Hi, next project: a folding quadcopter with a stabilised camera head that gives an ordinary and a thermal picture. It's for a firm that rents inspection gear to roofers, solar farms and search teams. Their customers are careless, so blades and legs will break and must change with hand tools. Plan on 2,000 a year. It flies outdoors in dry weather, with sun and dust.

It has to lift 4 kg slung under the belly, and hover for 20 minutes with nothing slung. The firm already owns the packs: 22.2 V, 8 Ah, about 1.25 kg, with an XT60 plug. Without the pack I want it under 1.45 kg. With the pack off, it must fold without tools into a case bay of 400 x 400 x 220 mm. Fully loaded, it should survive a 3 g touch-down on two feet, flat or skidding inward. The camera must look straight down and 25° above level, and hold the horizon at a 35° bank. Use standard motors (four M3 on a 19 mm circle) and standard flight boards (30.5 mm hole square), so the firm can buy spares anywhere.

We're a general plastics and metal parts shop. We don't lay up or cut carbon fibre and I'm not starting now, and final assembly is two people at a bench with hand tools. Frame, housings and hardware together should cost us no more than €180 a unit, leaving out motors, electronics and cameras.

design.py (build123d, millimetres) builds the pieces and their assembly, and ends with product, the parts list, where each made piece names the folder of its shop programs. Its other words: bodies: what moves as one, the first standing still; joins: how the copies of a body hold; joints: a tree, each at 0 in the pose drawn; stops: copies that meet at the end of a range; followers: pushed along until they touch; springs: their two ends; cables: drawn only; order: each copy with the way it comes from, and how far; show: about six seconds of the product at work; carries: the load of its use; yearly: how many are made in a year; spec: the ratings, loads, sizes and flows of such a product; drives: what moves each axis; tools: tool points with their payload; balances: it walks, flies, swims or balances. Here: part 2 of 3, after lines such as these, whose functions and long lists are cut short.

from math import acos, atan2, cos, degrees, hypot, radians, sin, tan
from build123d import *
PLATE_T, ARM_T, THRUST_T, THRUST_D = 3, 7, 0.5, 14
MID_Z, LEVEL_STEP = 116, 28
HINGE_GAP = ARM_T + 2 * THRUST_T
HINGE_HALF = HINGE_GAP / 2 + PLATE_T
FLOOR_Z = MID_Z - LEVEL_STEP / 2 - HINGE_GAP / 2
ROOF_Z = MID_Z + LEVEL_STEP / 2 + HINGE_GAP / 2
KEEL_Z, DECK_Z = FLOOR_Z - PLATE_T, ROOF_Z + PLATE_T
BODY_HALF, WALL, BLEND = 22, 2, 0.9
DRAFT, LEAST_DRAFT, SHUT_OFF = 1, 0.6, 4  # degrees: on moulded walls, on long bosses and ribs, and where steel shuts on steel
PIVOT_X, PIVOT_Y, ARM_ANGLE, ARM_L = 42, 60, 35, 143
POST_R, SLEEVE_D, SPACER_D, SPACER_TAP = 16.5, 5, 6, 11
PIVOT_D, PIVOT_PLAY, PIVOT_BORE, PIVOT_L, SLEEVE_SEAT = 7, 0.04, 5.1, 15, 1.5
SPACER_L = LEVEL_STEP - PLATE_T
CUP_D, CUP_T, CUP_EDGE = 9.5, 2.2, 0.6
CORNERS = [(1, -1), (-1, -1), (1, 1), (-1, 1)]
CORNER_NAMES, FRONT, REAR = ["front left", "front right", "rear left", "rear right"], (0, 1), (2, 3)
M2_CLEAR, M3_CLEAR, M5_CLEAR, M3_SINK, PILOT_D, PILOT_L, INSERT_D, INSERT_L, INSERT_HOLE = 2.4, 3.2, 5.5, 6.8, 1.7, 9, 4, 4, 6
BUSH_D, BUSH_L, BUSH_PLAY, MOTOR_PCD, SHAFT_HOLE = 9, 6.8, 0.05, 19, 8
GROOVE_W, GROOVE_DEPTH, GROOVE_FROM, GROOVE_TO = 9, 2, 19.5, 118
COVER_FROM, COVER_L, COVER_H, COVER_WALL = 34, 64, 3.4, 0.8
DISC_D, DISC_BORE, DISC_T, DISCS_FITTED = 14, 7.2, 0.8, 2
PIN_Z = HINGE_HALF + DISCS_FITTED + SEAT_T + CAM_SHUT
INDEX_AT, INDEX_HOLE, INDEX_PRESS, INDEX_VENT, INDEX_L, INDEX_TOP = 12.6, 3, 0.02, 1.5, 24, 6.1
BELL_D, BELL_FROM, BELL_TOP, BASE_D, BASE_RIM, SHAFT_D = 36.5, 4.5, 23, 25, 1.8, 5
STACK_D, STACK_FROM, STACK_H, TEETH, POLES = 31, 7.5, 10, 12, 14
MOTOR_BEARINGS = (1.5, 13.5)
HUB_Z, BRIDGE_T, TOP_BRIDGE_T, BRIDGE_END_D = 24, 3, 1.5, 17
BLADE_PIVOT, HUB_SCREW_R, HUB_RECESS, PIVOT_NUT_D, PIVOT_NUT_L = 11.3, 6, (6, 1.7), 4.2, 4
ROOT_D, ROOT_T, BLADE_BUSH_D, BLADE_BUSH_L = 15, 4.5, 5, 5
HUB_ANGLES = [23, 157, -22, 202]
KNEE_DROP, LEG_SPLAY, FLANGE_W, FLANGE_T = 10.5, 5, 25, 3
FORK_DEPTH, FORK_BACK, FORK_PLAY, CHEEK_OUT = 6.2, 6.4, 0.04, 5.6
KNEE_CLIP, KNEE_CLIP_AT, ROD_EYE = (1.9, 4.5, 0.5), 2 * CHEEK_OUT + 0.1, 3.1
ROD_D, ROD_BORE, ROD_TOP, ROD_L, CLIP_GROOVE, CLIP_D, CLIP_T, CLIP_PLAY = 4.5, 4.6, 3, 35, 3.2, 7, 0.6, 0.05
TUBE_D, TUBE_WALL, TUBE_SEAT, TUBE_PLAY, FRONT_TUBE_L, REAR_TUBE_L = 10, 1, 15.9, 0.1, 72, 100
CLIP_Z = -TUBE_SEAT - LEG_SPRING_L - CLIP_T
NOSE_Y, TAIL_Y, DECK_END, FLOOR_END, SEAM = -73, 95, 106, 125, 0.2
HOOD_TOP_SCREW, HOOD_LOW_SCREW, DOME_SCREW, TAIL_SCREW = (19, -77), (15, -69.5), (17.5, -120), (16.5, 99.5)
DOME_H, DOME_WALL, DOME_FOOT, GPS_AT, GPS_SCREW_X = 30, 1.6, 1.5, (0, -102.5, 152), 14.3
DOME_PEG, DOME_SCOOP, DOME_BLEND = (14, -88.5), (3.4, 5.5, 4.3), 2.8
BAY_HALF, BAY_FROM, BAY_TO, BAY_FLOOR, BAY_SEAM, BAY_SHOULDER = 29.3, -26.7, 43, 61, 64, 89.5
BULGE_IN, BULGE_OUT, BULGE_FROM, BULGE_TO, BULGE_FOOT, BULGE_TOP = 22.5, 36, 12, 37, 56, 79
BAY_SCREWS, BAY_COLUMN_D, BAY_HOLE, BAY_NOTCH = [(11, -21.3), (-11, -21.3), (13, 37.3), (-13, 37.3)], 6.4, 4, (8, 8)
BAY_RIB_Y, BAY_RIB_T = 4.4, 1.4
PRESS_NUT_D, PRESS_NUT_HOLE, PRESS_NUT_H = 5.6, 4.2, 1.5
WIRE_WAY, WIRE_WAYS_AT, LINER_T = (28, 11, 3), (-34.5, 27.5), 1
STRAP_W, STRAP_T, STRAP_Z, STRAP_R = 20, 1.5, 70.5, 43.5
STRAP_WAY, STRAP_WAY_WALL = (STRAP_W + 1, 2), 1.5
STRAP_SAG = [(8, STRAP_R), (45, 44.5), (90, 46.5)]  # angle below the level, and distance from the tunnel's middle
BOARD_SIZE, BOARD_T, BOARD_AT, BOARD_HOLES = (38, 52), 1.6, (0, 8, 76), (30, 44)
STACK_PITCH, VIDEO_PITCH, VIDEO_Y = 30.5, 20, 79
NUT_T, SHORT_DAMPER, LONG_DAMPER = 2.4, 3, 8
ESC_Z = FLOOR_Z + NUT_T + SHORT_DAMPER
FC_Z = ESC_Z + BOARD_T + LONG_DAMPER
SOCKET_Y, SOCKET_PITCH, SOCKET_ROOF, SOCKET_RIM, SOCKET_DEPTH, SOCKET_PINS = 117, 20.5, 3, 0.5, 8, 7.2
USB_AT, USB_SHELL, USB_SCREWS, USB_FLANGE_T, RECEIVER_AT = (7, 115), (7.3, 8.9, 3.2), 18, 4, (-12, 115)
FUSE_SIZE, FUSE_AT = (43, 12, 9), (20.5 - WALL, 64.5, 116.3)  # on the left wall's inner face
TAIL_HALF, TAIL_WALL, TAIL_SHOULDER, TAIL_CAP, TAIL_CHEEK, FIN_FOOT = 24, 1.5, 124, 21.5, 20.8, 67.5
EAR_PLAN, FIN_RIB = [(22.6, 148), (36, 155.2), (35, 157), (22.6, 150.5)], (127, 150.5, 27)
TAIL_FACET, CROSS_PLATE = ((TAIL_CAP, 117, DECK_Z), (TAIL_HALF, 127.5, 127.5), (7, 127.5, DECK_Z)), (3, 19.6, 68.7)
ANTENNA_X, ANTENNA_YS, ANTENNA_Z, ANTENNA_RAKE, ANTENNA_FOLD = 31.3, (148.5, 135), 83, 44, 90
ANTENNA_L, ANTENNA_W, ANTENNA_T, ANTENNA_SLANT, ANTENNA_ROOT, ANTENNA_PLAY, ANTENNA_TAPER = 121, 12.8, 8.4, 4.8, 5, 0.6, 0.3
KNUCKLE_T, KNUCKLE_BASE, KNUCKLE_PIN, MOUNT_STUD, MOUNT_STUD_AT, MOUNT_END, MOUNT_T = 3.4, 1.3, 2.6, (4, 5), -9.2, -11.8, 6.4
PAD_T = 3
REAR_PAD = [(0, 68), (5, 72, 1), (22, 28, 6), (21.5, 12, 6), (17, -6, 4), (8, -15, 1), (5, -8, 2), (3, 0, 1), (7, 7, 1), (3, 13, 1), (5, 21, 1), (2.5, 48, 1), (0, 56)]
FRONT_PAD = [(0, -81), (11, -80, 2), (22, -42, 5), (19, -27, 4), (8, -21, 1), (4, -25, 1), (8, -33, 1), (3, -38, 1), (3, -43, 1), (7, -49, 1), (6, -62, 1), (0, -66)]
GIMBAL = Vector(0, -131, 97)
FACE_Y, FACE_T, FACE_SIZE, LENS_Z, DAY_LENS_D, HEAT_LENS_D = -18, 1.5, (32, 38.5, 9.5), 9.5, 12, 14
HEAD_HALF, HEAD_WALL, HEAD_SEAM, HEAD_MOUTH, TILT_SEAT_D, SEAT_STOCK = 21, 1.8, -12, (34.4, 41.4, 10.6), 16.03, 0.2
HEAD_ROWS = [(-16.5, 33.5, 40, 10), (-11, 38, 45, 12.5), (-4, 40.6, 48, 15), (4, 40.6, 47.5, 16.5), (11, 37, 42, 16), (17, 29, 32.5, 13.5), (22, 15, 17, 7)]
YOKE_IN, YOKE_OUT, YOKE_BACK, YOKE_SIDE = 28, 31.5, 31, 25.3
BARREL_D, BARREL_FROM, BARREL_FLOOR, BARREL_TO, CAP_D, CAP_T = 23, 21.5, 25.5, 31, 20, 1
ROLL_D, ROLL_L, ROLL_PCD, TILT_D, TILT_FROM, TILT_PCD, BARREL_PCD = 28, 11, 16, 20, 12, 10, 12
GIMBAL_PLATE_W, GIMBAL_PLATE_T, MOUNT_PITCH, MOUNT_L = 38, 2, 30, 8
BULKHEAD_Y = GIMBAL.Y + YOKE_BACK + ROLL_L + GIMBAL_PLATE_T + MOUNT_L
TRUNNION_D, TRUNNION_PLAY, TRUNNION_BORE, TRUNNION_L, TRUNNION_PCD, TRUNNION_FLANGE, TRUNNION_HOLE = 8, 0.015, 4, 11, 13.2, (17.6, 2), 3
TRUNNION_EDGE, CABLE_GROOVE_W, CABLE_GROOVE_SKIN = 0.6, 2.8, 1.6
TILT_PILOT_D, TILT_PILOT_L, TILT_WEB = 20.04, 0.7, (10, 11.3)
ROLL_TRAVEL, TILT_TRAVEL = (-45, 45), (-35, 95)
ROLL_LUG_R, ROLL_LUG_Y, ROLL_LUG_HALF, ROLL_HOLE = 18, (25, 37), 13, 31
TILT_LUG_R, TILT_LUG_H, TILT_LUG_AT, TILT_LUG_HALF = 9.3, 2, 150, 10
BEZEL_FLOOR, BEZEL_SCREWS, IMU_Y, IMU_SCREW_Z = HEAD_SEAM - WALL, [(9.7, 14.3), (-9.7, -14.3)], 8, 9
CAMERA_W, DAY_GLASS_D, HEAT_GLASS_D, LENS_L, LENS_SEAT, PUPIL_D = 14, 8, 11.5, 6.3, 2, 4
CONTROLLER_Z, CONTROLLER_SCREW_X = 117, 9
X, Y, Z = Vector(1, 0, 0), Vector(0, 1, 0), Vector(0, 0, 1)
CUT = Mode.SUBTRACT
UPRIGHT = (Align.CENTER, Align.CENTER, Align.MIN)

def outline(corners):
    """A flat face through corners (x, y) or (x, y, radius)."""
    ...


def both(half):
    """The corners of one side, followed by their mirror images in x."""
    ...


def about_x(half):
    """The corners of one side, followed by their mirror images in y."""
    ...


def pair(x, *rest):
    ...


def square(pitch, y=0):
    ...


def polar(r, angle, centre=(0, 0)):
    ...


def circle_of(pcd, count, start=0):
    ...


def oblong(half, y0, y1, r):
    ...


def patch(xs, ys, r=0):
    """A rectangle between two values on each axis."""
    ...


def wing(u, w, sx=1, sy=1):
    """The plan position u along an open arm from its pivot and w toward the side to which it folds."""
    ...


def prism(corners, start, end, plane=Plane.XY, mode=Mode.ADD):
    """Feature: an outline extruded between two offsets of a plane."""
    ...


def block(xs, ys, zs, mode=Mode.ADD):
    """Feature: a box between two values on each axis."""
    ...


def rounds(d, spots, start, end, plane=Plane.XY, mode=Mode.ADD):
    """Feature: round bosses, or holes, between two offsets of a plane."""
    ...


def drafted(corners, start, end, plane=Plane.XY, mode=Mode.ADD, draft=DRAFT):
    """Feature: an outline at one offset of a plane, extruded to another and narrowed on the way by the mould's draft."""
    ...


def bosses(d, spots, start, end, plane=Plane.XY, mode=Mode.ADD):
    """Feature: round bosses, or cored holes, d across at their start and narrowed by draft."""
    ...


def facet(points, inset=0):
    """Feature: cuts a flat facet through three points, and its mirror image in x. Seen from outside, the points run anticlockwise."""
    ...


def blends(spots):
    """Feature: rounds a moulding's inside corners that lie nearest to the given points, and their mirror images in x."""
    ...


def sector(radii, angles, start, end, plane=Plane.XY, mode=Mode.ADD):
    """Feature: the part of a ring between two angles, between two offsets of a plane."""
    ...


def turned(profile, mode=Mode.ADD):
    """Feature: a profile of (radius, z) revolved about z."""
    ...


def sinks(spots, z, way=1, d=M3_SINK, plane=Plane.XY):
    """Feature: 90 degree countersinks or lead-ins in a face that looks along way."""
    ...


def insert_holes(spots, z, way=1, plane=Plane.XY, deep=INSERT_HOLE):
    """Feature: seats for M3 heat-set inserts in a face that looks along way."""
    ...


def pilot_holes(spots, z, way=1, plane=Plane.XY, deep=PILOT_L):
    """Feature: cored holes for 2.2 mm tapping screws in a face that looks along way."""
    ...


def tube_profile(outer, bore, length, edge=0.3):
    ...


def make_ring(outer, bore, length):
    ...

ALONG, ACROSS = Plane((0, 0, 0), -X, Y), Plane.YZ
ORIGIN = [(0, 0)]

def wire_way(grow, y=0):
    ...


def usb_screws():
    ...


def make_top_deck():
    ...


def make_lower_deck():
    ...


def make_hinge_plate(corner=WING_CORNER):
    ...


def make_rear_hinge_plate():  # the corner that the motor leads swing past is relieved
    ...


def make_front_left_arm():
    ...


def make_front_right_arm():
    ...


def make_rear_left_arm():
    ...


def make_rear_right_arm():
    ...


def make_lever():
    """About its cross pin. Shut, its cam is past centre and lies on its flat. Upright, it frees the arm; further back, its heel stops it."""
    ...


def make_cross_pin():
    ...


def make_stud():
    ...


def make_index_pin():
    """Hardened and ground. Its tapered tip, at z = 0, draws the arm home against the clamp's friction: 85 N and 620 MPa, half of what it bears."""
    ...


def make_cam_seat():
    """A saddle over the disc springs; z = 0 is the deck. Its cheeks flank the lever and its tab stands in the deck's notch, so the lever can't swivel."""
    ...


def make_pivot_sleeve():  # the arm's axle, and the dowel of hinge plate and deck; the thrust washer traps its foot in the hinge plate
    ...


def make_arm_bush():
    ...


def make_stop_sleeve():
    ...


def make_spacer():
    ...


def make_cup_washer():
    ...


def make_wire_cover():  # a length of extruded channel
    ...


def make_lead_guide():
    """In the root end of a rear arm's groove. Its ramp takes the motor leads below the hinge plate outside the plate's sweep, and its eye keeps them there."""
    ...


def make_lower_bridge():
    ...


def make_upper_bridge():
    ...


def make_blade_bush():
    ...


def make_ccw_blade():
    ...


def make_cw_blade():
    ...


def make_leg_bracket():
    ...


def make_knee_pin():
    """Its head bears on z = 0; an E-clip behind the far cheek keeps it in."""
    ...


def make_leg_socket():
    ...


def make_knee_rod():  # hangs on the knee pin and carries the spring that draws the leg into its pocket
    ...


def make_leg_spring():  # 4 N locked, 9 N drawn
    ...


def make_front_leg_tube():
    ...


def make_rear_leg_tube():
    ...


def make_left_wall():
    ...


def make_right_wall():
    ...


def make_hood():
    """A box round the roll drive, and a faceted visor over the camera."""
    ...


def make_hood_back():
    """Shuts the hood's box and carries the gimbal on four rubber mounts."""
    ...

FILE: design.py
def dome_hull(inset):
    """What lies inside the dome's skin, or inside its inner face: a tapered box, scooped out over its two screws."""
    def plan(z):
        half, front, back = 21.5 - 3.5 * z / DOME_H - inset, -123 + 3.5 * z / DOME_H + inset, -84 - 2.5 * z / DOME_H - inset
        (x, y), (deep, wide, r) = DOME_SCREW, (size + 0.8 * inset + z * tan(radians(DRAFT)) for size in DOME_SCOOP)
        scoop = [(x - wide, front, 3 - inset), (x - deep, y + deep, r), (half, y + wide, 3 - inset)]
        return Pos(0, 0, z) * outline(both(scoop + [(half, back, 4 - inset)]))
    with BuildPart() as p:
        loft([plan(0), plan(DOME_H - inset)])
        fillet(p.edges().group_by(Axis.Z)[-1], DOME_BLEND - inset)
    return p.part


def make_dome():
    """The cover over the satellite module; z = 0 is the top deck."""
    gps_top = GPS_AT[2] + BOARD_T - DECK_Z
    with BuildPart() as room:
        add(dome_hull(DOME_WALL))
        for s in (1, -1):
            drafted(patch((s * (GPS_SCREW_X - 2.3), s * 25), (GPS_AT[1] - 2.2, GPS_AT[1] + 2.2), 2), DOME_H, gps_top, mode=CUT, draft=LEAST_DRAFT)
            drafted(patch((s * (DOME_PEG[0] - 1.9), s * (DOME_PEG[0] + 1.9)), (DOME_PEG[1] - 1.9, -80), 1), DOME_H, 0, mode=CUT, draft=LEAST_DRAFT)
    with BuildPart() as p:
        add(dome_hull(0))
        prism(oblong(21.2, -123.2, -110, 2.5), 0, DOME_FOOT)
        add(room.part, mode=CUT)
        rounds(M3_CLEAR + 0.2, pair(*DOME_SCREW), 0, DOME_FOOT, mode=CUT)
        bosses(M3_CLEAR - 0.4, pair(*DOME_PEG), 0, -2.5)
        pilot_holes(pair(GPS_SCREW_X, GPS_AT[1]), gps_top, -1)
    return p.part


def shroud(grow):
    """The outline of an XT60 plug's shroud, 15.5 x 8.1, with two corners cut off against reversal at its minus pin."""
    return about_x([(7.75 + grow, 4.05 + grow), (-5.25 - 0.4 * grow, 4.05 + grow), (-7.75 - grow, 1.55 + 0.4 * grow)])


def raked(y, along, above=0):
    """The side position along an antenna from its pivot at y, and above its middle."""
    return polar(above, ANTENNA_RAKE + 90, polar(along, ANTENNA_RAKE, (y, ANTENNA_Z)))


def fin_inside(z):
    """Half the width between the tail's fins, which have draft."""
    return TAIL_HALF - TAIL_WALL - (z - FIN_FOOT) * tan(radians(LEAST_DRAFT))


def tail_hull():
    with BuildPart() as p:
        prism(both([(TAIL_HALF, FIN_FOOT - 1), (TAIL_HALF, TAIL_SHOULDER), (TAIL_CAP, DECK_Z)]), 90, 160, ALONG)
        facet(TAIL_FACET)
    return p.part


def make_tail():
    """A cap over the lower deck's end. Each of its two fins carries one antenna, and is notched for both to fold across it."""
    (rear, front), back = ANTENNA_YS, FLOOR_END + SEAM + WALL
    root, half, lean = -ANTENNA_ROOT - ANTENNA_PLAY, ANTENNA_T / 2 + ANTENNA_PLAY, (DECK_Z - FLOOR_Z) * tan(radians(LEAST_DRAFT))
    notches = [raked(rear, -2.5, -half), raked(rear, root, -half), raked(rear, root, half), raked(front, root, -half), raked(front, root, half), (*raked(front, 26, half), 2.5)]
    fin = [(DECK_END + SEAM, DECK_Z), (DECK_END + SEAM, 103), (97, 103, 0.8), (124.5, FIN_FOOT, 5), (notches[0][0], FIN_FOOT), *notches, (back + 0.6, 129.3), (back + 0.6, DECK_Z)]
    (x, y), (plate_from, plate_to, plate_foot) = TAIL_SCREW, CROSS_PLATE
    with BuildPart() as room:
        prism(both([(fin_inside(FIN_FOOT - 1), FIN_FOOT - 1), (fin_inside(TAIL_SHOULDER), TAIL_SHOULDER), (TAIL_CAP - 1.5, ROOF_Z)]), 90, 160, ALONG)
        facet(TAIL_FACET, WALL)
        block((-30, 30), (back - 1, 160), (FLOOR_Z, DECK_Z), CUT)
        prism(both([(fin_inside(FIN_FOOT - 1), FIN_FOOT - 1), (fin_inside(DECK_Z), DECK_Z)]), back - 1, 160, ALONG)
        prism([(back - WALL, FLOOR_Z), (back, FLOOR_Z), (back + lean, DECK_Z), (back - WALL - lean, DECK_Z)], -30, 30, ACROSS, CUT)  # the back wall
    with BuildPart() as p:
        prism(fin, -TAIL_HALF, TAIL_HALF, ACROSS)
        add(room.part, mode=CUT)
        drafted(patch((plate_from, plate_to), (back - WALL, back)), FLOOR_Z, plate_foot, draft=LEAST_DRAFT)  # carries the back wall on downward, on the left
        for s in (1, -1):  # the cheeks between the decks, with columns for the inserts
            cheek = [(TAIL_CHEEK, TAIL_Y + SEAM, 2), (TAIL_CHEEK, DECK_END), (23, DECK_END), (23, DECK_END + 2.2), (TAIL_CHEEK - 2, DECK_END + 2.2), (TAIL_CHEEK - 2, y + 4, 1), (x - 4, y + 4, 3.5), (x - 4, TAIL_Y + SEAM, 3.5)]
            drafted([(s * c[0], *c[1:]) for c in cheek], ROOF_Z, FLOOR_Z, draft=LEAST_DRAFT)
        add(tail_hull(), mode=Mode.INTERSECT)
        blends([(fin_inside(MID_Z), at, MID_Z) for at in (DECK_END + WALL, back - WALL, back)] + [(0, back - WALL, ROOF_Z)])
        for z, way in ((ROOF_Z, 1), (FLOOR_Z, -1)):
            insert_holes(pair(x, y), z, way, deep=(ROOF_Z - FLOOR_Z - WALL) / 2)
        for s, pivot in zip((1, -1), ANTENNA_YS):
            with BuildPart():  # the ear that guards the antenna's root
                drafted([(s * u, v) for u, v in EAR_PLAN], 85, FIN_FOOT, draft=LEAST_DRAFT)
                prism([raked(rear, -20, -half), raked(rear, 20, -half), raked(rear, 20, 15), raked(rear, -20, 15)], -40, 40, ACROSS, CUT)
            drafted(patch(FIN_RIB[:2], (FIN_FOOT, FIN_FOOT + WALL + 0.4)), s * (TAIL_HALF - 0.5), s * FIN_RIB[2], ACROSS)  # stiffens the fin below its notches
            rounds(MOUNT_STUD[0] + 0.2, [raked(pivot, MOUNT_STUD_AT)], s * 20, s * TAIL_HALF, ACROSS, CUT)
        # XT60E-M panel plug, put in from below
        prism([(u, v + SOCKET_Y) for u, v in shroud(0.25)], ROOF_Z - 1, DECK_Z, mode=CUT)
        rounds(2.7, pair(SOCKET_PITCH / 2, SOCKET_Y), ROOF_Z - 1, DECK_Z, mode=CUT)
        sinks(pair(SOCKET_PITCH / 2, SOCKET_Y), DECK_Z, d=5.7)
    return p.part


def board_holes():
    return [(s * BOARD_HOLES[0] / 2, t * BOARD_HOLES[1] / 2) for s, t in CORNERS]


def bay_plan(inset):
    return oblong(BAY_HALF - inset, BAY_FROM + inset, BAY_TO - inset, 3.6 - inset)


def bulge_plan(inset):
    return patch((BULGE_IN + inset, BULGE_OUT - inset), (BULGE_FROM + inset, BULGE_TO - inset), 3 - inset)


def bay_hull(inset):
    """What lies inside the bay's skin, or inside its inner face: a box with sloping shoulders, and the bulge on its left."""
    slope = lambda x, z, top_x, top_z: [(x, 0, z), (x, 1, z), (top_x, 0, top_z)]
    with BuildPart() as bulge:
        drafted(bulge_plan(inset), BAY_SEAM, BAY_SHOULDER)
        facet(slope(BULGE_OUT, BULGE_TOP, BULGE_IN, BAY_SHOULDER + 1), inset)
    with BuildPart() as p:
        drafted(bay_plan(inset), BAY_SEAM, KEEL_Z)
        facet(slope(BAY_HALF - 0.5, BAY_SHOULDER, BODY_HALF, KEEL_Z), inset)
        fillet(p.edges().filter_by(Axis.Y).group_by(Axis.Z)[1], BLEND + WALL - inset)
        add(bulge.part)
    return p.part


def bay_slots():
    """The two slots on whose edges the cargo strap bears, and the upright slot on the right."""
    with BuildPart() as p:
        block((-60, 60), (-STRAP_WAY[0] / 2, STRAP_WAY[0] / 2), (STRAP_Z, STRAP_Z + 2.5))
        prism(oblong(1.8, 0, 13.5, 1.7), -60, -20, ACROSS.shift_origin((0, 14.5, BAY_SEAM + 1.5)))
    return p.part


def bay_notches():
    """The channel through which the flight pack's strap goes round the lower deck, and the notch for the gimbal's supply."""
    (wide, high), (notch, deep) = STRAP_WAY, BAY_NOTCH
    with BuildPart() as p:
        prism(both([(wide / 2, KEEL_Z - high, BLEND), (wide / 2, KEEL_Z)]), -BAY_HALF, BAY_HALF, ACROSS)
        drafted(oblong(notch / 2, BAY_FROM - 1, BAY_FROM + 4, 0), KEEL_Z, KEEL_Z - deep, draft=SHUT_OFF)
    return p.part


def make_bay():
    """The electronics bay under the body, open at the bottom."""
    (wide, high), r, hull = STRAP_WAY, BAY_COLUMN_D / 2, bay_hull(0)
    with BuildPart() as p:
        add(hull)
        add(bay_hull(WALL), mode=CUT)
        drafted(oblong(BAY_HALF, -wide / 2 - STRAP_WAY_WALL, wide / 2 + STRAP_WAY_WALL, 0), KEEL_Z, KEEL_Z - high - STRAP_WAY_WALL)
        for x, y in BAY_SCREWS:  # columns
            drafted(patch((x - r, x + r), (y - 3 * r, y + r) if y < 0 else (y - r, y + 3 * r), r - 0.1), KEEL_Z, BAY_SEAM, draft=LEAST_DRAFT)
        add(hull, mode=Mode.INTERSECT)
        blends([(x + s * r, BAY_FROM + WALL if y < 0 else BAY_TO - WALL, BULGE_TOP) for x, y in BAY_SCREWS[::2] for s in (1, -1)])
        add([bay_slots(), bay_notches()], mode=CUT)
        bosses(BAY_HOLE, BAY_SCREWS, KEEL_Z, BAY_SEAM, mode=CUT)
    return p.part


def make_bay_floor():  # a second piece, since the bay's core must come out
    """A tray that shuts the bay and carries the regulator board."""
    posts, inside = [(x, y + BOARD_AT[1]) for x, y in board_holes()], BAY_FLOOR + WALL
    with BuildPart() as bulge:
        drafted(bulge_plan(0), BAY_SEAM, BULGE_FOOT)
        fillet(bulge.edges().group_by(Axis.Z)[0], 2)
    with BuildPart() as p:
        drafted(bay_plan(0), BAY_SEAM, BAY_FLOOR)
        fillet(p.edges().group_by(Axis.Z)[0], 2.5)
        add(bulge.part)
        drafted(bay_plan(WALL), BAY_SEAM, inside, mode=CUT)
        drafted(bulge_plan(WALL), BAY_SEAM, BULGE_FOOT + WALL, mode=CUT)
        rounds(BAY_COLUMN_D + 2, BAY_SCREWS, inside, BAY_SEAM)
        bosses(4.4, posts, inside, BOARD_AT[2])
        pilot_holes(posts, BOARD_AT[2])
        for y in (-BAY_RIB_Y, BAY_RIB_Y):  # ribs that strut the bay's walls against the cargo strap's inward pull
            sides = (y - BAY_RIB_T / 2, y + BAY_RIB_T / 2)
            prism(oblong(BAY_HALF - WALL / 2, *sides, 0), inside, BAY_SEAM)
            drafted(oblong(BAY_HALF - WALL - SEAM, *sides, 0), BAY_SEAM, STRAP_Z - SEAM)
        rounds(M3_CLEAR + 0.2, BAY_SCREWS, BAY_FLOOR, BAY_SEAM, mode=CUT)
        rounds(3, circle_of(20, 4, 45) + ORIGIN, BAY_FLOOR, inside, mode=CUT)  # drain and air the bay
    return p.part


def make_cable_liner():
    fit = -0.25
    with BuildPart() as p:
        drafted(wire_way(fit), 0, -PLATE_T - 0.4)
        prism(wire_way(LINER_T), 0, LINER_T)
        drafted(wire_way(fit - LINER_T), LINER_T, -PLATE_T - 0.4, mode=CUT)
        fillet(p.faces().sort_by(Axis.Z)[-1].inner_wires()[0].edges(), 0.5)
    return p.part


def make_rear_pad():
    with BuildPart() as p:
        prism(both(REAR_PAD), 0, PAD_T)
    return p.part


def make_front_pad():
    with BuildPart() as p:
        prism(both(FRONT_PAD), 0, PAD_T)
    return p.part


# Gimbal

def head_hull(wall):
    """What lies inside the camera head's skin, or inside its inner face."""
    rows = [(y - wall * (y > 20), w - wall * (2 + 0.8 * (y > 15)), h - wall * (2 + 0.8 * (y > 15)), r - wall * (1 + 0.3 * (y > 15))) for y, w, h, r in HEAD_ROWS]
    with BuildPart() as p:
        loft([ALONG.offset(y) * outline(oblong(w / 2, -h / 2, h / 2, r)) for y, w, h, r in rows])
    return p.part


def head_room():
    wide, high, r = HEAD_MOUTH
    with BuildPart() as p:
        drafted(oblong(wide / 2, -high / 2, high / 2, r), HEAD_SEAM, 25, ALONG)
        add(head_hull(HEAD_WALL - 0.6), mode=Mode.INTERSECT)
    return p.part


def head_moulding(stock=SEAT_STOCK):
    """The shell behind the bezel. With stock, the seats of the 688 bearing and the tilt motor are left to be milled in line."""
    web, reach = TILT_WEB
    with BuildPart() as inner:  # the web that the tilt motor is screwed to, and the bosses
        drafted(patch((0.18 - web, -TILT_FROM - TILT_PILOT_L - 0.1), (-25, 25)), 22, -reach, ALONG, draft=LEAST_DRAFT)
        bosses(4.5, BEZEL_SCREWS, 22, HEAD_SEAM, ALONG)
        bosses(4.4, [(0, IMU_SCREW_Z), (0, -IMU_SCREW_Z)], 22, IMU_Y + BOARD_T, ALONG)
        add(head_hull(0.6), mode=Mode.INTERSECT)
    with BuildPart() as p:
        add(head_hull(0))
        for s, d in ((1, BARREL_D + 0.6), (-1, BARREL_D)):
            rounds(d, ORIGIN, s * 17.5, s * HEAD_HALF, ACROSS)
        block((-30, 30), (-30, HEAD_SEAM), (-30, 30), CUT)
        add(head_room(), mode=CUT)
        add(inner.part)
        sector((TILT_LUG_R, BARREL_D / 2), (TILT_LUG_AT - TILT_LUG_HALF, TILT_LUG_AT + TILT_LUG_HALF), -HEAD_HALF - TILT_LUG_H, -HEAD_HALF, ACROSS)  # the tilt stop
        bosses(TILT_D + 1, ORIGIN, HEAD_HALF, TILT_FROM + TILT_PILOT_L, ACROSS, CUT)
        rounds(TILT_PILOT_D - 2 * stock, ORIGIN, TILT_FROM, TILT_FROM + TILT_PILOT_L, ACROSS, CUT)  # centres the rotor on the bearing's seat
        rounds(M2_CLEAR, circle_of(TILT_PCD, 3), web - 1, TILT_FROM, ACROSS, CUT)
        if stock:
            bosses(TILT_SEAT_D - 2 * stock, ORIGIN, -HEAD_HALF, -16, ACROSS, CUT)
        else:
            rounds(TILT_SEAT_D, ORIGIN, -HEAD_HALF, -16, ACROSS, CUT)
        pilot_holes(BEZEL_SCREWS, HEAD_SEAM, -1, ALONG)
        pilot_holes([(0, IMU_SCREW_Z), (0, -IMU_SCREW_Z)], IMU_Y + BOARD_T, -1, ALONG, 7)
    return p.part


def make_head():
    return head_moulding(0)


def make_bezel():
    """The head's front ring, with the wall that carries both cameras."""
    _, wide, high, r = HEAD_ROWS[0]
    with BuildPart() as p:
        add(head_hull(0))
        block((-30, 30), (HEAD_SEAM, 30), (-30, 30), CUT)  # a seam, since the shell's core must come out
        drafted(oblong(wide / 2 - 1.5, 1.5 - high / 2, high / 2 - 1.5, r - 1.5), HEAD_ROWS[0][0], BEZEL_FLOOR, ALONG, CUT)
        for z, d in ((LENS_Z, DAY_LENS_D), (-LENS_Z, HEAT_LENS_D)):
            rounds(d + 0.4, [(0, z)], BEZEL_FLOOR, HEAD_SEAM, ALONG, CUT)
        rounds(M2_CLEAR, BEZEL_SCREWS, BEZEL_FLOOR, HEAD_SEAM, ALONG, CUT)
    return p.part

def barrel_holes(side):
    """What passes through a barrel's floor: on the left the tilt motor's screws, on the right the trunnion, its screws and the head's leads."""
    with BuildPart() as p:
        if side > 0:
            bosses(M2_CLEAR + 0.1, circle_of(BARREL_PCD, 4, 45), BARREL_FLOOR, BARREL_FROM - 1, ACROSS)
        else:
            bosses(TRUNNION_D + 1, ORIGIN, -BARREL_FLOOR, 1 - BARREL_FROM, ACROSS)
            bosses(PILOT_D + 0.05, circle_of(TRUNNION_PCD, 2, 90), -BARREL_FLOOR, 1 - BARREL_FROM, ACROSS)
            drafted(patch((7.8, CAP_D / 2 + 0.2), (-CABLE_GROOVE_W / 2, CABLE_GROOVE_W / 2)), -BARREL_TO, -BARREL_FROM - 1, ACROSS)
    return p.part


def yoke_moulding():
    """A cup behind the head, with a flat arm and a barrel on each side."""
    r, half, recess = BARREL_D / 2, CABLE_GROOVE_W / 2, YOKE_BACK - 3.5
    with BuildPart() as cup:
        Sphere(YOKE_OUT, rotation=(0, 0, 270))
        prism([(0, -r), (14, -r - 0.3, 10), (YOKE_BACK, -21), (YOKE_BACK, 21), (14, r + 0.3, 10), (0, r)], -YOKE_SIDE, YOKE_SIDE, ACROSS, Mode.INTERSECT)
    with BuildPart() as room:
        revolve(outline([(0, -r - 1), (YOKE_IN, -r - 1), (YOKE_IN, YOKE_IN, YOKE_IN), (0, YOKE_IN)]), Axis.Y)
        drafted(oblong(BARREL_FROM, -30, 30, 0), -r - 2, YOKE_BACK, ALONG, Mode.INTERSECT, LEAST_DRAFT)
    with BuildPart() as groove:  # for the leads, from the hollow roll shaft along each arm; it runs out at the front for the core
        rounds(2 * (YOKE_OUT - CABLE_GROOVE_SKIN), ORIGIN, -5, 5)
        drafted(oblong(BARREL_FROM + 2.2, -half - 0.2, half + 0.2, 0), -r - 1, YOKE_BACK, ALONG, Mode.INTERSECT, LEAST_DRAFT)
    with BuildPart() as p:
        add(cup.part)
        bosses(ROLL_D, ORIGIN, YOKE_IN - 4, YOKE_BACK, ALONG)
        for s in (1, -1):
            rounds(BARREL_D, ORIGIN, s * (BARREL_FROM - 1), s * YOKE_SIDE, ACROSS)
            bosses(BARREL_D, ORIGIN, s * YOKE_SIDE, s * BARREL_TO, ACROSS)
        # The roll stop's lug
        lug = lambda inner: [polar(radius, 270 + s * (ROLL_LUG_HALF + 0.3)) for radius, s in ((inner, -1), (ROLL_LUG_R, -1), (ROLL_LUG_R, 1), (inner, 1))]
        for inner, end in ((ROLL_D / 2 - 0.5, YOKE_BACK - 0.5), (ROLL_D / 2 + 0.8, ROLL_LUG_Y[1])):
            drafted(lug(inner), ROLL_LUG_Y[0], end, ALONG, draft=LEAST_DRAFT)
        add([room.part, groove.part], mode=CUT)
        relief = (TILT_LUG_AT - TILT_LUG_HALF + TILT_TRAVEL[0], TILT_LUG_AT + TILT_LUG_HALF + TILT_TRAVEL[1])
        sector((TILT_LUG_R - 0.4, r + 0.5), relief, -BARREL_FROM - TILT_LUG_H, 1 - BARREL_FROM, ACROSS, CUT)  # the head's lug runs here; open for the core
        for s in (1, -1):
            bosses(CAP_D - 1.2, ORIGIN, s * BARREL_TO, s * BARREL_FLOOR, ACROSS, CUT)
            rounds(CAP_D + 0.6, ORIGIN, s * (BARREL_TO - CAP_T), s * BARREL_TO, ACROSS, CUT)
            block((s * (BARREL_TO - CAP_T - 0.6), s * BARREL_TO), (-1.5, 1.5), (-r, 0), CUT)  # to prise the cap off
        add([barrel_holes(1), barrel_holes(-1)], mode=CUT)
        bosses(ROLL_D - 4, ORIGIN, YOKE_IN - 4, recess, ALONG, CUT)
        bosses(7, ORIGIN, recess, YOKE_BACK, ALONG, CUT)
        rounds(M2_CLEAR, circle_of(ROLL_PCD, 4, 45), recess, YOKE_BACK, ALONG, CUT)
        rounds(4.4, circle_of(ROLL_PCD, 4, 45), recess, YOKE_BACK - 2, ALONG, CUT)
    return p.part


def make_yoke():
    with BuildPart() as p:
        add(yoke_moulding())
        block((0, BARREL_FROM), (-BARREL_D, TILT_D / 2 + 0.5), (-BARREL_D, BARREL_D), CUT)  # the tilt motor's seat is milled square
    return p.part


def make_trunnion():  # it floats 0.4 each way until the bearing has lined it up with the motor, and is screwed fast last
    r, (flange, thick), edge = (TRUNNION_D - TRUNNION_PLAY) / 2, TRUNNION_FLANGE, TRUNNION_EDGE
    with BuildPart() as p:
        turned([(TRUNNION_BORE / 2, -thick), (flange / 2 - edge, -thick), (flange / 2, edge - thick), (flange / 2, 0), (r, 0),
                (r, TRUNNION_L - 0.4), (r - 0.4, TRUNNION_L), (TRUNNION_BORE / 2, TRUNNION_L)])
        for z, way in ((-thick, -1), (TRUNNION_L, 1)):  # the camera's leads bend over these edges
            sinks(ORIGIN, z, way, TRUNNION_BORE + 2 * edge)
        rounds(TRUNNION_HOLE, circle_of(TRUNNION_PCD, 2, 90), -thick, 0, mode=CUT)
    return p.part


def make_barrel_cap():
    with BuildPart() as p:
        Cylinder(CAP_D / 2, CAP_T, align=UPRIGHT)
    return p.part


def make_regulator_board():
    with BuildPart() as p:
        with BuildSketch():
            RectangleRounded(*BOARD_SIZE, 2)
            with Locations(*board_holes()):
                Circle(1.35, mode=CUT)
        extrude(amount=BOARD_T)
    return p.part


# Bought units

def make_motor_stator():
    top = STACK_FROM + STACK_H
    with BuildPart() as p:
        with BuildSketch():
            Circle(8)
            with PolarLocations(0, 2, angular_range=180):
                SlotOverall(BASE_D, 7)
        extrude(amount=BELL_FROM)
        rounds(BASE_D + 0.4, ORIGIN, BELL_FROM - BASE_RIM, BELL_FROM)
        rounds(13, ORIGIN, 0, top + 1)
        with BuildSketch(Plane.XY.offset(STACK_FROM)):
            Circle(STACK_D / 2)
            Circle(STACK_D / 2 - 1, mode=CUT)
            with PolarLocations(STACK_D / 2, TEETH, 180 / TEETH):
                Rectangle(4, 1.8, mode=CUT)
            with PolarLocations(11.3, TEETH):
                Rectangle(7, 2)
            Circle(8.5)
        extrude(amount=STACK_H)
        low, high = MOTOR_BEARINGS
        turned([(0, 0), (5.5, 0), (5.5, low + 5), (4.7, low + 5), (4.7, high), (5.5, high), (5.5, top + 1), (0, top + 1)], CUT)
        rounds(3, circle_of(MOTOR_PCD, 4), 0, BELL_FROM, mode=CUT)
    return p.part


def make_motor_winding():
    with BuildPart() as p:
        for k in range(TEETH):
            tooth = ACROSS.shift_origin((0, 0, STACK_FROM)).rotated((0, 0, 360 * k / TEETH))
            prism(oblong(2.2, -1.2, STACK_H + 1.2, 1.2), 8.6, 14.2, tooth)
            prism(oblong(1, 0, STACK_H, 0), 8.6, 14.2, tooth, CUT)
        turned([(7.6, STACK_FROM - 1.2), (9, STACK_FROM - 1.2), (9, STACK_FROM - 0.2), (7.6, STACK_FROM - 0.2)])
    return p.part


def make_motor_bell():
    r, s = BELL_D / 2, SHAFT_D / 2
    with BuildPart() as p:
        turned([(s, MOTOR_BEARINGS[1] + 5), (3.4, MOTOR_BEARINGS[1] + 5), (3.4, 19.3), (9, 19.3), (10, 21), (r - 1, 21),
                (r - 1, BELL_FROM), (r, BELL_FROM), (r, BELL_TOP - 0.6), (r - 0.6, BELL_TOP), (9, BELL_TOP), (9, HUB_Z), (s, HUB_Z)])
        with BuildSketch(Plane.XY.offset(20)):
            Circle(r - 1.6)
            Circle(10.2, mode=CUT)
            with PolarLocations(0, 4, 22.5, 180):
                Rectangle(BELL_D, 2.2, mode=CUT)
        extrude(amount=4, mode=CUT)
        with BuildSketch(Plane.XY.offset(STACK_FROM - 0.5)):
            with PolarLocations(r - 1.55, POLES):
                Rectangle(1.6, 5.4)
        extrude(amount=STACK_H + 1)
        rounds(3, circle_of(2 * HUB_SCREW_R, 2, 90), 19, HUB_Z, mode=CUT)
    return p.part


def make_motor_shaft():
    s = SHAFT_D / 2
    with BuildPart() as p:
        turned([(0, -1), (3.4, -1), (3.4, MOTOR_BEARINGS[0]), (s, MOTOR_BEARINGS[0]), (s, HUB_Z + 4.7), (s - 0.3, HUB_Z + 5), (0, HUB_Z + 5)])
    return p.part


def make_gimbal_stator(d, length, pcd, count, start):
    """Its mounting face is z = 0."""
    with BuildPart() as p:
        turned([(3.05, 0), (d / 2, 0), (d / 2, 1), (d / 2 - 1.2, 1), (d / 2 - 1.2, length - 3.4), (3.05, length - 3.4)])
        rounds(2, circle_of(pcd, count, start), 0, 4.5, mode=CUT)
    return p.part


def make_gimbal_rotor(d, length, pcd, count, start):
    with BuildPart() as p:
        turned([(2.2, 0.3), (3, 0.3), (3, length - 3.2), (d / 2 - 1, length - 3.2), (d / 2 - 1, 1.3), (d / 2, 1.3), (d / 2, length), (2.2, length)])
        rounds(2, circle_of(pcd, count, start), length - 3.2, length, mode=CUT)
    return p.part


def make_camera(width, lens, glass):
    """Looks along +z; z = 0 is the shoulder behind its lens barrel."""
    with BuildPart() as p:
        prism(oblong(width / 2, -width / 2, width / 2, 2), -11, 0)
        turned([(0, 0), (lens / 2, 0), (lens / 2, LENS_L), (glass / 2 + 0.4, LENS_L), (glass / 2, LENS_L - 0.4), (glass / 2, LENS_L - LENS_SEAT), (0, LENS_L - LENS_SEAT)])
    return p.part


def make_lens(glass):
    with BuildPart() as p:
        top, r = LENS_SEAT - 0.3, PUPIL_D / 2
        turned([(0, 0), (glass / 2, 0), (glass / 2, top, 0.4), (r + 1, top), (r, top - 0.6), (r / 2, top - 0.1, 2), (0, top - 0.1)])
    return p.part


def make_module(size, holes, hole_d, parts):
    """A bought circuit board, with its larger parts as (x, y, width, length, height); a negative height hangs below."""
    with BuildPart() as p:
        with BuildSketch():
            RectangleRounded(*size, 2)
        extrude(amount=BOARD_T)
        for x, y, w, l, h in parts:
            block((x - w / 2, x + w / 2), (y - l / 2, y + l / 2), (0, BOARD_T + h if h > 0 else h))
        if holes:
            rounds(hole_d, holes, 0, BOARD_T, mode=CUT)
    return p.part


def make_speed_controller():
    switches = [(x, y, 5, 6, h) for x in (-9, -3, 3, 9) for y in (-11, 0, 11) for h in (1, -1)]
    return make_module((38, 46), square(STACK_PITCH), M3_CLEAR, switches + [(15.5, 0, 4, 10, 3), (0, 24.5, 14, 5, 0.2)])


def make_flight_controller():
    sockets = [(x, y, 8, 4, 3) for x in (-5.5, 5.5) for y in (-16, 16)]
    return make_module((37, 37), square(STACK_PITCH), M3_CLEAR, sockets + [(0, 0, 10, 10, 1.4), (-9, 0, 3, 3, 1), (-14, 0, 4, 9, 3), (14, 0, 4, 9, 3), (15.5, 0, 4, 10, -3)])


def make_video_transmitter():
    fins = [(x, 0, 1.2, 20, 6) for x in (-6, -3, 0, 3, 6)]
    return make_module((27, 27), square(VIDEO_PITCH), 2.2, [(0, 0, 14, 20, 2), *fins, (10.5, 0, 4, 8, 3), (-10.5, 0, 4, 8, 3)])


def make_capacitor():
    with BuildPart() as p:
        turned(tube_profile(12.5, 0, 20, 0.6))
    return p.part


def make_main_fuse():
    """In its sleeve, with a lead leaving each end; z = 0 is taped to the wall."""
    long, wide, thick = FUSE_SIZE
    with BuildPart() as p:
        prism(oblong(long / 2, -wide / 2, wide / 2, 2), 0, thick)
    return p.part


def make_battery_socket():
    """XT60E-M panel plug; z = 0 is the panel's face. The pack's female half goes into the shroud."""
    with BuildPart() as p:
        prism(oblong(13.6, -4.05, 4.05, 3.8), -SOCKET_ROOF - 3.5, -SOCKET_ROOF)
        prism(shroud(0), -11, -SOCKET_RIM)
        prism(shroud(-1), -SOCKET_RIM - SOCKET_DEPTH, 0, mode=CUT)
        rounds(3.5, pair(SOCKET_PINS / 2, 0), -11, 0, mode=CUT)
        rounds(2.5, pair(SOCKET_PITCH / 2, 0), -11, 0, mode=CUT)
    return p.part


def make_socket_pin():
    with BuildPart() as p:
        turned([(0, -13), (2.2, -13), (2.2, -11), (1.75, -11), (1.75, -2 * SOCKET_RIM, 1.2), (0, -2 * SOCKET_RIM)])
    return p.part


def make_usb_socket():
    """USB-C panel socket; its flange stands on z = 0 and its mouth looks down through the panel."""
    long, wide, high = USB_SHELL
    with BuildPart() as p:
        prism(oblong(USB_SCREWS / 2 + 3, -4, 4, 3), 0, USB_FLANGE_T)
        prism(oblong(wide / 2, -high / 2, high / 2, 1.4), -PLATE_T, long - PLATE_T + 1)
        prism(oblong(wide / 2 - 0.3, 0.3 - high / 2, high / 2 - 0.3, 1.2), -PLATE_T, 6.2 - PLATE_T, mode=CUT)
        prism(oblong(3.3, -0.35, 0.35, 0), 1.5 - PLATE_T, 6.2 - PLATE_T)
        rounds(2.5, pair(USB_SCREWS / 2, 0), 0, USB_FLANGE_T, mode=CUT)
    return p.part


def make_antenna():
    """The blade, along x from its pivot, with y outward. Its root is square on the outer side, which stops it upright, and round on the side to which it folds."""
    r, out = ANTENNA_ROOT, ANTENNA_W - ANTENNA_ROOT
    with BuildPart() as p:
        drafted(patch((-r, out), (-ANTENNA_T / 2, ANTENNA_T / 2), 2.6), -r, ANTENNA_L + ANTENNA_SLANT, ACROSS, draft=ANTENNA_TAPER)
        prism([(-r, -r, r), (ANTENNA_L - ANTENNA_SLANT / 2, -r, 0.6), (ANTENNA_L + ANTENNA_SLANT / 2, out, 0.6), (-r, out)], -ANTENNA_T, ANTENNA_T, mode=Mode.INTERSECT)
        block((-r, out), (-r, r + 1), (-KNUCKLE_T / 2, KNUCKLE_T / 2), CUT)
        rounds(KNUCKLE_PIN, ORIGIN, -ANTENNA_T, ANTENNA_T, mode=CUT)
    return p.part


def make_antenna_knuckle():
    """The bright tongue that the blade's fork grips, with its base and its pin."""
    r, inner = ANTENNA_ROOT, TAIL_HALF + 0.5 - ANTENNA_X
    with BuildPart() as p:
        prism([(-r, inner), (r + 0.5, inner, 1), (r + 0.5, r - 1, r - 1), (-r, r - 1)], -KNUCKLE_T / 2, KNUCKLE_T / 2)
        prism(patch((inner, r + 2), (-ANTENNA_T / 2, ANTENNA_T / 2), 1.5), -r - KNUCKLE_BASE, -r, ACROSS)
        rounds(KNUCKLE_PIN, ORIGIN, -ANTENNA_T / 2, ANTENNA_T / 2)
    return p.part


def make_antenna_foot():
    """Bears on the fin; the coaxial lead leaves through its hollow stud."""
    (d, long), face, top = MOUNT_STUD, TAIL_HALF - ANTENNA_X, -ANTENNA_ROOT - KNUCKLE_BASE
    with BuildPart() as p:
        prism([(top, face), (top, ANTENNA_ROOT + 2), (top - 2.5, ANTENNA_ROOT + 2, 1), (MOUNT_END, face + 2, 1), (MOUNT_END, face)], -MOUNT_T / 2, MOUNT_T / 2)
        rounds(d, [(MOUNT_STUD_AT, 0)], -face, long - face, Plane.XZ)
    return p.part


def make_strap():
    def loop(grow):
        sag = [Vector((r + grow) * cos(radians(a)), STRAP_Z - (r + grow) * sin(radians(a))) for a, r in STRAP_SAG]
        mirror_x = lambda v: Vector(-v.X, v.Y)
        side, corner = sag[0], Vector(STRAP_R - 7, STRAP_Z + grow)
        return ALONG.offset(-STRAP_W / 2) * Face(Wire([
            Edge.make_line(mirror_x(corner), corner), Edge.make_tangent_arc(corner, X, side), Edge.make_spline(sag + [mirror_x(v) for v in sag[-2::-1]]),
            Edge.make_tangent_arc(mirror_x(corner), -X, mirror_x(side))]))
    with BuildPart() as p:
        extrude(loop(STRAP_T), STRAP_W, dir=Y)
        extrude(loop(0), STRAP_W, dir=Y, mode=CUT)
    return p.part


def make_rubber_mount():
    with BuildPart() as p:
        turned([(0, -4.5), (1.5, -4.5), (1.5, 0), (3.5, 0), (3.5, 2), (3, 4), (3.5, 6), (3.5, MOUNT_L), (1.5, MOUNT_L), (1.5, MOUNT_L - 4), (0, MOUNT_L - 4)])
    return p.part


# Standard parts

def make_screw(kind, d, length):
    r = d / 2
    heads = {"cap": [(0.92 * d if d > 2 else 1.9, 0), (0.92 * d if d > 2 else 1.9, d), (0, d)],
             "button": [(0.95 * d, 0), (0.95 * d, 0.15 * d), (0.75 * d, 0.38 * d), (0.4 * d, 0.55 * d), (0, 0.55 * d)],
             "tapping": [(0.95 * d, 0), (0.95 * d, 0.48 * d), (0.64 * d, 0.83 * d), (0, 0.83 * d)]}
    head = [(r, -0.62 * d), (1.12 * d, 0), (0, 0)] if kind == "sunk" else [(r, 0), *heads[kind]]
    tip = [(0.2, -length), (r, 0.8 * d - length)] if kind == "tapping" else [(0.38 * d, -length), (r, 0.12 * d - length)]
    with BuildPart() as p:
        turned([(0, -length), *tip, *head])
        prism(circle_of((0.96 if kind == "cap" else 0.7) * d, 6), head[-1][1] - 0.42 * d, head[-1][1], mode=CUT)
    return p.part


def make_nut(d, flats, height, collar=0):
    with BuildPart() as p:
        prism(circle_of(flats / cos(radians(30)), 6), 0, height)
        if collar:
            rounds(0.92 * flats, ORIGIN, height, height + collar)
        rounds(d, ORIGIN, 0, height + collar, mode=CUT)
    return p.part


def make_press_nut():
    with BuildPart() as p:
        turned([(1.5, -PRESS_NUT_H), (PRESS_NUT_HOLE / 2, -PRESS_NUT_H), (PRESS_NUT_HOLE / 2, 0), (PRESS_NUT_D / 2, 0), (PRESS_NUT_D / 2, PRESS_NUT_H), (1.5, PRESS_NUT_H)])
    return p.part


def make_pivot_nut():
    return make_ring(PIVOT_NUT_D, 3, PIVOT_NUT_L)


def make_clip(groove, outside, thick):
    with BuildPart() as p:
        turned([(groove / 2, 0), (outside / 2, 0), (outside / 2, thick), (groove / 2, thick)])
        prism(about_x([(0, 0.41 * groove), (outside, 0.53 * groove)]), 0, thick, mode=CUT)
    return p.part


def make_disc_springs():
    """Two discs in series, as fitted; their rims bear on deck and cam seat."""
    bore, rim, half = DISC_BORE / 2, DISC_D / 2, DISCS_FITTED / 2
    lower = [(bore, half - DISC_T), (rim - 0.3, 0), (rim, 0), (rim, DISC_T)]
    with BuildPart() as p:
        turned([*lower, (bore + 0.3, half), *((r, DISCS_FITTED - z) for r, z in lower[::-1])])
    return p.part


def make_insert():
    with BuildPart() as p:
        turned([(1.5, -INSERT_L), (INSERT_D / 2, -INSERT_L), (INSERT_D / 2, 0), (1.5, 0)])
    return p.part


# Places

def facing(at, z_dir, x_dir=None):
    return Location(Plane(at, x_dir, z_dir) if x_dir else Plane(at, z_dir=z_dir))


def places(spots, z, way=1, plane=Plane.XY, origin=Vector()):
    return [facing(origin + plane.from_local_coords((*spot, z)), plane.z_dir * way, plane.x_dir) for spot in spots]


def arm_z(sy):
    return MID_Z + sy * LEVEL_STEP / 2


def heading(sx, sy):
    return Vector(*wing(1, 0, sx, sy)) - Vector(*wing(0, 0, sx, sy))


HINGES = [facing((*wing(0, 0, sx, sy), arm_z(sy)), Z * sy, heading(sx, sy)) for sx, sy in CORNERS]
POSTS = [h * Pos(-POST_R, 0, 0) for h in HINGES]
LEVERS = [h * Pos(0, 0, PIN_Z) for h in HINGES]
MOTORS = [facing((*wing(ARM_L, 0, sx, sy), arm_z(sy) + ARM_T / 2), Z, heading(sx, sy)) for sx, sy in CORNERS]
BRACKETS = [m * Pos(0, 0, -ARM_T) for m in MOTORS]
KNEES = [b * Pos(0, 0, -KNEE_DROP) for b in BRACKETS]
LEGS = [k * Rot(0, -LEG_SPLAY, 0) for k in KNEES]
KNEE_PINS = [g * facing((0, -sx * CHEEK_OUT, 0), Y * sx, Z) for g, (sx, _) in zip(LEGS, CORNERS)]
ROTORS = [Location(m.position, (0, 0, a)) for m, a in zip(MOTORS, HUB_ANGLES)]
PIVOTS = [r * Rot(0, 0, turn) * Pos(BLADE_PIVOT, 0, HUB_Z + BRIDGE_T) for r in ROTORS for turn in (0, 180)]
ANTENNA_WAY = Y.rotate(Axis.X, ANTENNA_RAKE)
ANTENNAS = [facing((s * ANTENNA_X, y, ANTENNA_Z), ANTENNA_WAY.cross(X * s), ANTENNA_WAY) for s, y in zip((1, -1), ANTENNA_YS)]
ANTENNA_STUDS = [raked(y, MOUNT_STUD_AT) for y in ANTENNA_YS]
ROLL_MOTOR = facing(GIMBAL + Y * (YOKE_BACK + ROLL_L), -Y, X)
TILT_MOTOR = facing(GIMBAL + X * BARREL_FROM, -X, -Y)
CAMERAS = [facing(GIMBAL + Vector(0, HEAD_SEAM, z), -Y, X) for z in (LENS_Z, -LENS_Z)]
FLIP = Rot(180, 0, 0)

if __name__ == "__main__":
    lever, cross_pin, stud, cam_seat, arm_bush = make_lever(), make_cross_pin(), make_stud(), make_cam_seat(), make_arm_bush()
    lead_guide, stop_sleeve, spacer, cup_washer, wire_cover = make_lead_guide(), make_stop_sleeve(), make_spacer(), make_cup_washer(), make_wire_cover()
    stator, winding, bell, motor_bearing = make_motor_stator(), make_motor_winding(), make_motor_bell(), make_ring(11, SHAFT_D, 5)
    lower_bridge, upper_bridge, blade_bush, cw_blade, ccw_blade = make_lower_bridge(), make_upper_bridge(), make_blade_bush(), make_cw_blade(), make_ccw_blade()
    bracket, leg_socket, front_tube, rear_tube = make_leg_bracket(), make_leg_socket(), make_front_leg_tube(), make_rear_leg_tube()
    antenna, knuckle, antenna_foot, barrel_cap, rubber_mount = make_antenna(), make_antenna_knuckle(), make_antenna_foot(), make_barrel_cap(), make_rubber_mount()
    pivot_sleeve, discs, index_pin, shaft = make_pivot_sleeve(), make_disc_springs(), make_index_pin(), make_motor_shaft()
    knee_rod, leg_spring, knee_pin, clip, knee_clip = make_knee_rod(), make_leg_spring(), make_knee_pin(), make_clip(CLIP_GROOVE, CLIP_D, CLIP_T), make_clip(*KNEE_CLIP)
    pivot_nut, antenna_nut, socket_pin = make_pivot_nut(), make_nut(4, 7, 2.2), make_socket_pin()
    thrust, insert = make_ring(THRUST_D, DISC_BORE, THRUST_T), make_insert()
    wave = make_ring(10, 5.3, BLADE_BUSH_L - ROOT_T)
    short_damper, long_damper, video_spacer = make_ring(6, 3, SHORT_DAMPER), make_ring(6, 3, LONG_DAMPER), make_ring(4, 2.1, 3)
    stud_nut, stack_nut, stack_lock, video_nut = make_nut(5, 8, 4.7, 1.5), make_nut(3, 5.5, 2.4), make_nut(3, 5.5, 2.4, 1.6), make_nut(2, 4, 1.6)
    sunk_8, sunk_12, sunk_25 = (make_screw("sunk", 3, n) for n in (8, 12, 25))
    button_5, button_6, button_8, button_14, button_30 = (make_screw("button", 3, n) for n in (5, 6, 8, 14, 30))
    small_4, small_8, small_10 = (make_screw("cap", 2, n) for n in (4, 8, 10))
    cap_40, usb_screw, socket_screw, tapping = make_screw("cap", 3, 40), make_screw("button", 2.5, 6), make_screw("sunk", 2.5, 6), make_screw("tapping", 2.2, 6.5)
    stack, video = square(STACK_PITCH), square(VIDEO_PITCH, VIDEO_Y)
    plate_y = GIMBAL.Y + YOKE_BACK + ROLL_L
    assembly = Compound(children=[
        Pos(0, 0, KEEL_Z) * make_lower_deck(),  # Lower deck-1
        Pos(0, 0, ROOF_Z) * make_top_deck(),  # Top deck-1
        Pos(0, 0, FLOOR_Z + HINGE_GAP + PLATE_T) * FLIP * make_hinge_plate(),  # Hinge plate-1
        Pos(0, 0, ROOF_Z - HINGE_GAP - PLATE_T) * make_rear_hinge_plate(),  # Rear hinge plate-1
        make_left_wall(),  # Left wall-1
        make_right_wall(),  # Right wall-1
        make_hood(),  # Hood-1
        make_hood_back(),  # Hood back-1
        Pos(0, 0, DECK_Z) * make_dome(),  # Dome-1
        make_tail(),  # Tail-1
        make_bay(),  # Bay-1
        make_bay_floor(),  # Bay floor-1
        make_strap(),  # Cargo strap-1
        Pos(0, 0, DECK_Z) * make_front_pad(),  # Front pad-1
        Pos(0, 0, DECK_Z) * make_rear_pad(),  # Rear pad-1
        *[p * Pos(0, 0, -HINGE_GAP / 2 - SLEEVE_SEAT) * stop_sleeve for p in POSTS],  # Stop sleeve
        *[h * Pos(0, 0, -HINGE_GAP / 2 - SLEEVE_SEAT) * pivot_sleeve for h in HINGES],  # Pivot sleeve
        *[p * Pos(0, 0, -HINGE_HALF - SPACER_L) * spacer for p in POSTS],  # Spacer
        *[p * Pos(0, 0, HINGE_HALF) * cup_washer for p in POSTS],  # Cup washer
        *[p * Pos(0, 0, HINGE_HALF + CUP_T) * sunk_25 for p in POSTS],  # Post screw
        *[p * Pos(0, 0, -HINGE_HALF - LEVEL_STEP) * FLIP * sunk_12 for p in POSTS],  # Spacer screw
        HINGES[0] * make_front_left_arm(),  # Front left arm-1
        HINGES[1] * make_front_right_arm(),  # Front right arm-1
        HINGES[2] * make_rear_left_arm(),  # Rear left arm-1
        HINGES[3] * make_rear_right_arm(),  # Rear right arm-1
        *[h * Pos(0, 0, -BUSH_L / 2) * arm_bush for h in HINGES],  # Arm bush
        *[h * Pos(0, 0, z) * thrust for z in (ARM_T / 2, -HINGE_GAP / 2) for h in HINGES],  # Thrust washer
        *[h * Pos(COVER_FROM, 0, GROOVE_DEPTH - ARM_T / 2) * FLIP * wire_cover for h in HINGES],  # Wire cover
        *[HINGES[k] * lead_guide for k in REAR],  # Lead guide
        *[h * stud for h in HINGES],  # Stud
        *[h * Pos(0, 0, -HINGE_HALF) * FLIP * stud_nut for h in HINGES],  # Stud nut
        *[h * Pos(0, 0, HINGE_HALF) * discs for h in HINGES],  # Disc springs
        *[h * Pos(0, 0, HINGE_HALF) * cam_seat for h in HINGES],  # Cam seat
        *[v * facing((0, 0, 0), Y, Z) * cross_pin for v in LEVERS],  # Cross pin
        *[v * lever for v in LEVERS],  # Lever
        *[v * Pos(INDEX_AT, 0, INDEX_TOP - INDEX_L) * index_pin for v in LEVERS],  # Index pin
        *[m * stator for m in MOTORS],  # Motor stator
        *[m * winding for m in MOTORS],  # Motor winding
        *[m * Pos(0, 0, z) * motor_bearing for z in MOTOR_BEARINGS for m in MOTORS],  # Motor bearing
        *[r * bell for r in ROTORS],  # Motor bell
        *[r * shaft for r in ROTORS],  # Motor shaft
        *[r * Pos(0, 0, HUB_Z) * lower_bridge for r in ROTORS],  # Lower bridge
        *[r * Pos(0, y, HUB_Z + BRIDGE_T - HUB_RECESS[1]) * button_6 for r in ROTORS for y in (HUB_SCREW_R, -HUB_SCREW_R)],  # Hub screw
        *[p * blade_bush for p in PIVOTS],  # Blade bush
        *[p * Pos(0, 0, ROOT_T / 2) * cw_blade for p in PIVOTS[:2] + PIVOTS[6:]],  # CW blade
        *[p * Pos(0, 0, ROOT_T / 2) * ccw_blade for p in PIVOTS[2:6]],  # CCW blade
        *[p * Pos(0, 0, ROOT_T) * wave for p in PIVOTS],  # Wave washer
        *[r * Pos(0, 0, HUB_Z + BRIDGE_T + BLADE_BUSH_L) * upper_bridge for r in ROTORS],  # Upper bridge
        *[p * Pos(0, 0, BLADE_BUSH_L) * pivot_nut for p in PIVOTS],  # Pivot nut
        *[p * Pos(0, 0, -BRIDGE_T) * FLIP * sunk_12 for p in PIVOTS],  # Blade screw
        *[b * bracket for b in BRACKETS],  # Leg bracket
        *[b * Pos(x, y, -FLANGE_T) * FLIP * button_14 for b in BRACKETS for x, y in circle_of(MOTOR_PCD, 4)],  # Motor screw
        *[g * leg_socket for g in LEGS],  # Leg socket
        *[g * Pos(0, 0, -TUBE_SEAT - FRONT_TUBE_L) * front_tube for g in LEGS[:2]],  # Front leg tube
        *[g * Pos(0, 0, -TUBE_SEAT - REAR_TUBE_L) * rear_tube for g in LEGS[2:]],  # Rear leg tube
        *[p * knee_pin for p in KNEE_PINS],  # Knee pin
        *[p * Pos(0, 0, KNEE_CLIP_AT) * knee_clip for p in KNEE_PINS],  # Knee clip
        *[g * knee_rod for g in LEGS],  # Knee rod
        *[g * Pos(0, 0, CLIP_Z) * clip for g in LEGS],  # Rod clip
        *[g * Pos(0, 0, CLIP_Z + CLIP_T) * leg_spring for g in LEGS],  # Leg spring
        *[p * insert for p in places(pair(*HOOD_TOP_SCREW) + pair(*DOME_SCREW), ROOF_Z) + places(pair(*HOOD_LOW_SCREW), FLOOR_Z, -1) + places(square(MOUNT_PITCH, GIMBAL.Z), BULKHEAD_Y, -1, ALONG)],  # Insert
        *[p * insert for p in places(pair(*TAIL_SCREW), ROOF_Z) + places(pair(*TAIL_SCREW), FLOOR_Z, -1)],  # Insert
        *[p * sunk_8 for p in places(pair(*HOOD_TOP_SCREW) + pair(*TAIL_SCREW), DECK_Z) + places(pair(*HOOD_LOW_SCREW) + pair(*TAIL_SCREW), KEEL_Z, -1)],  # Deck screw
        *[p * button_8 for p in places(pair(*DOME_SCREW), DECK_Z + DOME_FOOT)],  # Cover screw
        *[p * make_press_nut() for p in places(BAY_SCREWS, FLOOR_Z)],  # Press nut

        *[p * cap_40 for p in places(BAY_SCREWS, BAY_FLOOR, -1)],  # Bay screw
        *[Pos(0, y, FLOOR_Z) * make_cable_liner() for y in WIRE_WAYS_AT],  # Cable liner
        *[a * antenna for a in ANTENNAS],  # Antenna
        *[a * knuckle for a in ANTENNAS],  # Antenna knuckle
        *[a * antenna_foot for a in ANTENNAS],  # Antenna foot
        *[facing((s * fin_inside(z + 1), y, z), -X * s, ANTENNA_WAY.cross(X)) * antenna_nut for s, (y, z) in zip((1, -1), ANTENNA_STUDS)],  # Antenna nut
        Pos(0, SOCKET_Y, DECK_Z) * make_battery_socket(),  # Battery socket-1
        *[p * socket_pin for p in places(pair(SOCKET_PINS / 2, SOCKET_Y), DECK_Z)],  # Socket pin
        *[p * socket_screw for p in places(pair(SOCKET_PITCH / 2, SOCKET_Y), DECK_Z)],  # Socket screw
        Pos(*USB_AT, FLOOR_Z) * make_usb_socket(),  # USB socket-1
        *[p * usb_screw for p in places(usb_screws(), KEEL_Z, -1)],  # USB screw
        Pos(0, 0, ESC_Z) * make_speed_controller(),  # Speed controller-1
        Pos(0, 0, FC_Z) * make_flight_controller(),  # Flight controller-1
        *[p * button_30 for p in places(stack, KEEL_Z, -1)],  # Stack screw
        *[p * stack_nut for p in places(stack, FLOOR_Z)],  # Stack nut
        *[p * short_damper for p in places(stack, ESC_Z - SHORT_DAMPER) + places(stack, FC_Z + BOARD_T)],  # Short damper
        *[p * long_damper for p in places(stack, ESC_Z + BOARD_T)],  # Long damper
        *[p * stack_lock for p in places(stack, FC_Z + BOARD_T + SHORT_DAMPER)],  # Stack locknut
        facing((0, 42, FLOOR_Z + 6.25), Y) * make_capacitor(),  # Capacitor-1
        facing(FUSE_AT, -X, Y) * make_main_fuse(),  # Main fuse-1
        Pos(0, VIDEO_Y, FLOOR_Z + 3) * make_video_transmitter(),  # Video transmitter-1
        *[p * small_10 for p in places(video, KEEL_Z, -1)],  # Video screw
        *[p * video_spacer for p in places(video, FLOOR_Z)],  # Video spacer
        *[p * video_nut for p in places(video, FLOOR_Z + 3 + BOARD_T)],  # Video nut
        Pos(*RECEIVER_AT, FLOOR_Z) * make_module((12, 18), [], 0, [(0, 0, 8, 10, 1.5)]),  # Receiver-1
        Pos(*GPS_AT) * make_module((33.5, 20), pair(GPS_SCREW_X, 0), M2_CLEAR, [(0, 0, 18, 18, 4), (0, -2, 12, 10, -2.4), (0, 7.5, 8, 4, -3)]),  # Satellite module-1
        Pos(*BOARD_AT) * make_regulator_board(),  # Regulator board-1
        facing((0, NOSE_Y + 2, CONTROLLER_Z), Y, -X) * make_module((30, 16), pair(CONTROLLER_SCREW_X, 3), M2_CLEAR, [(0, 1, 7, 7, 1.2), (0, -5.5, 22, 4, 3)]),  # Gimbal controller-1
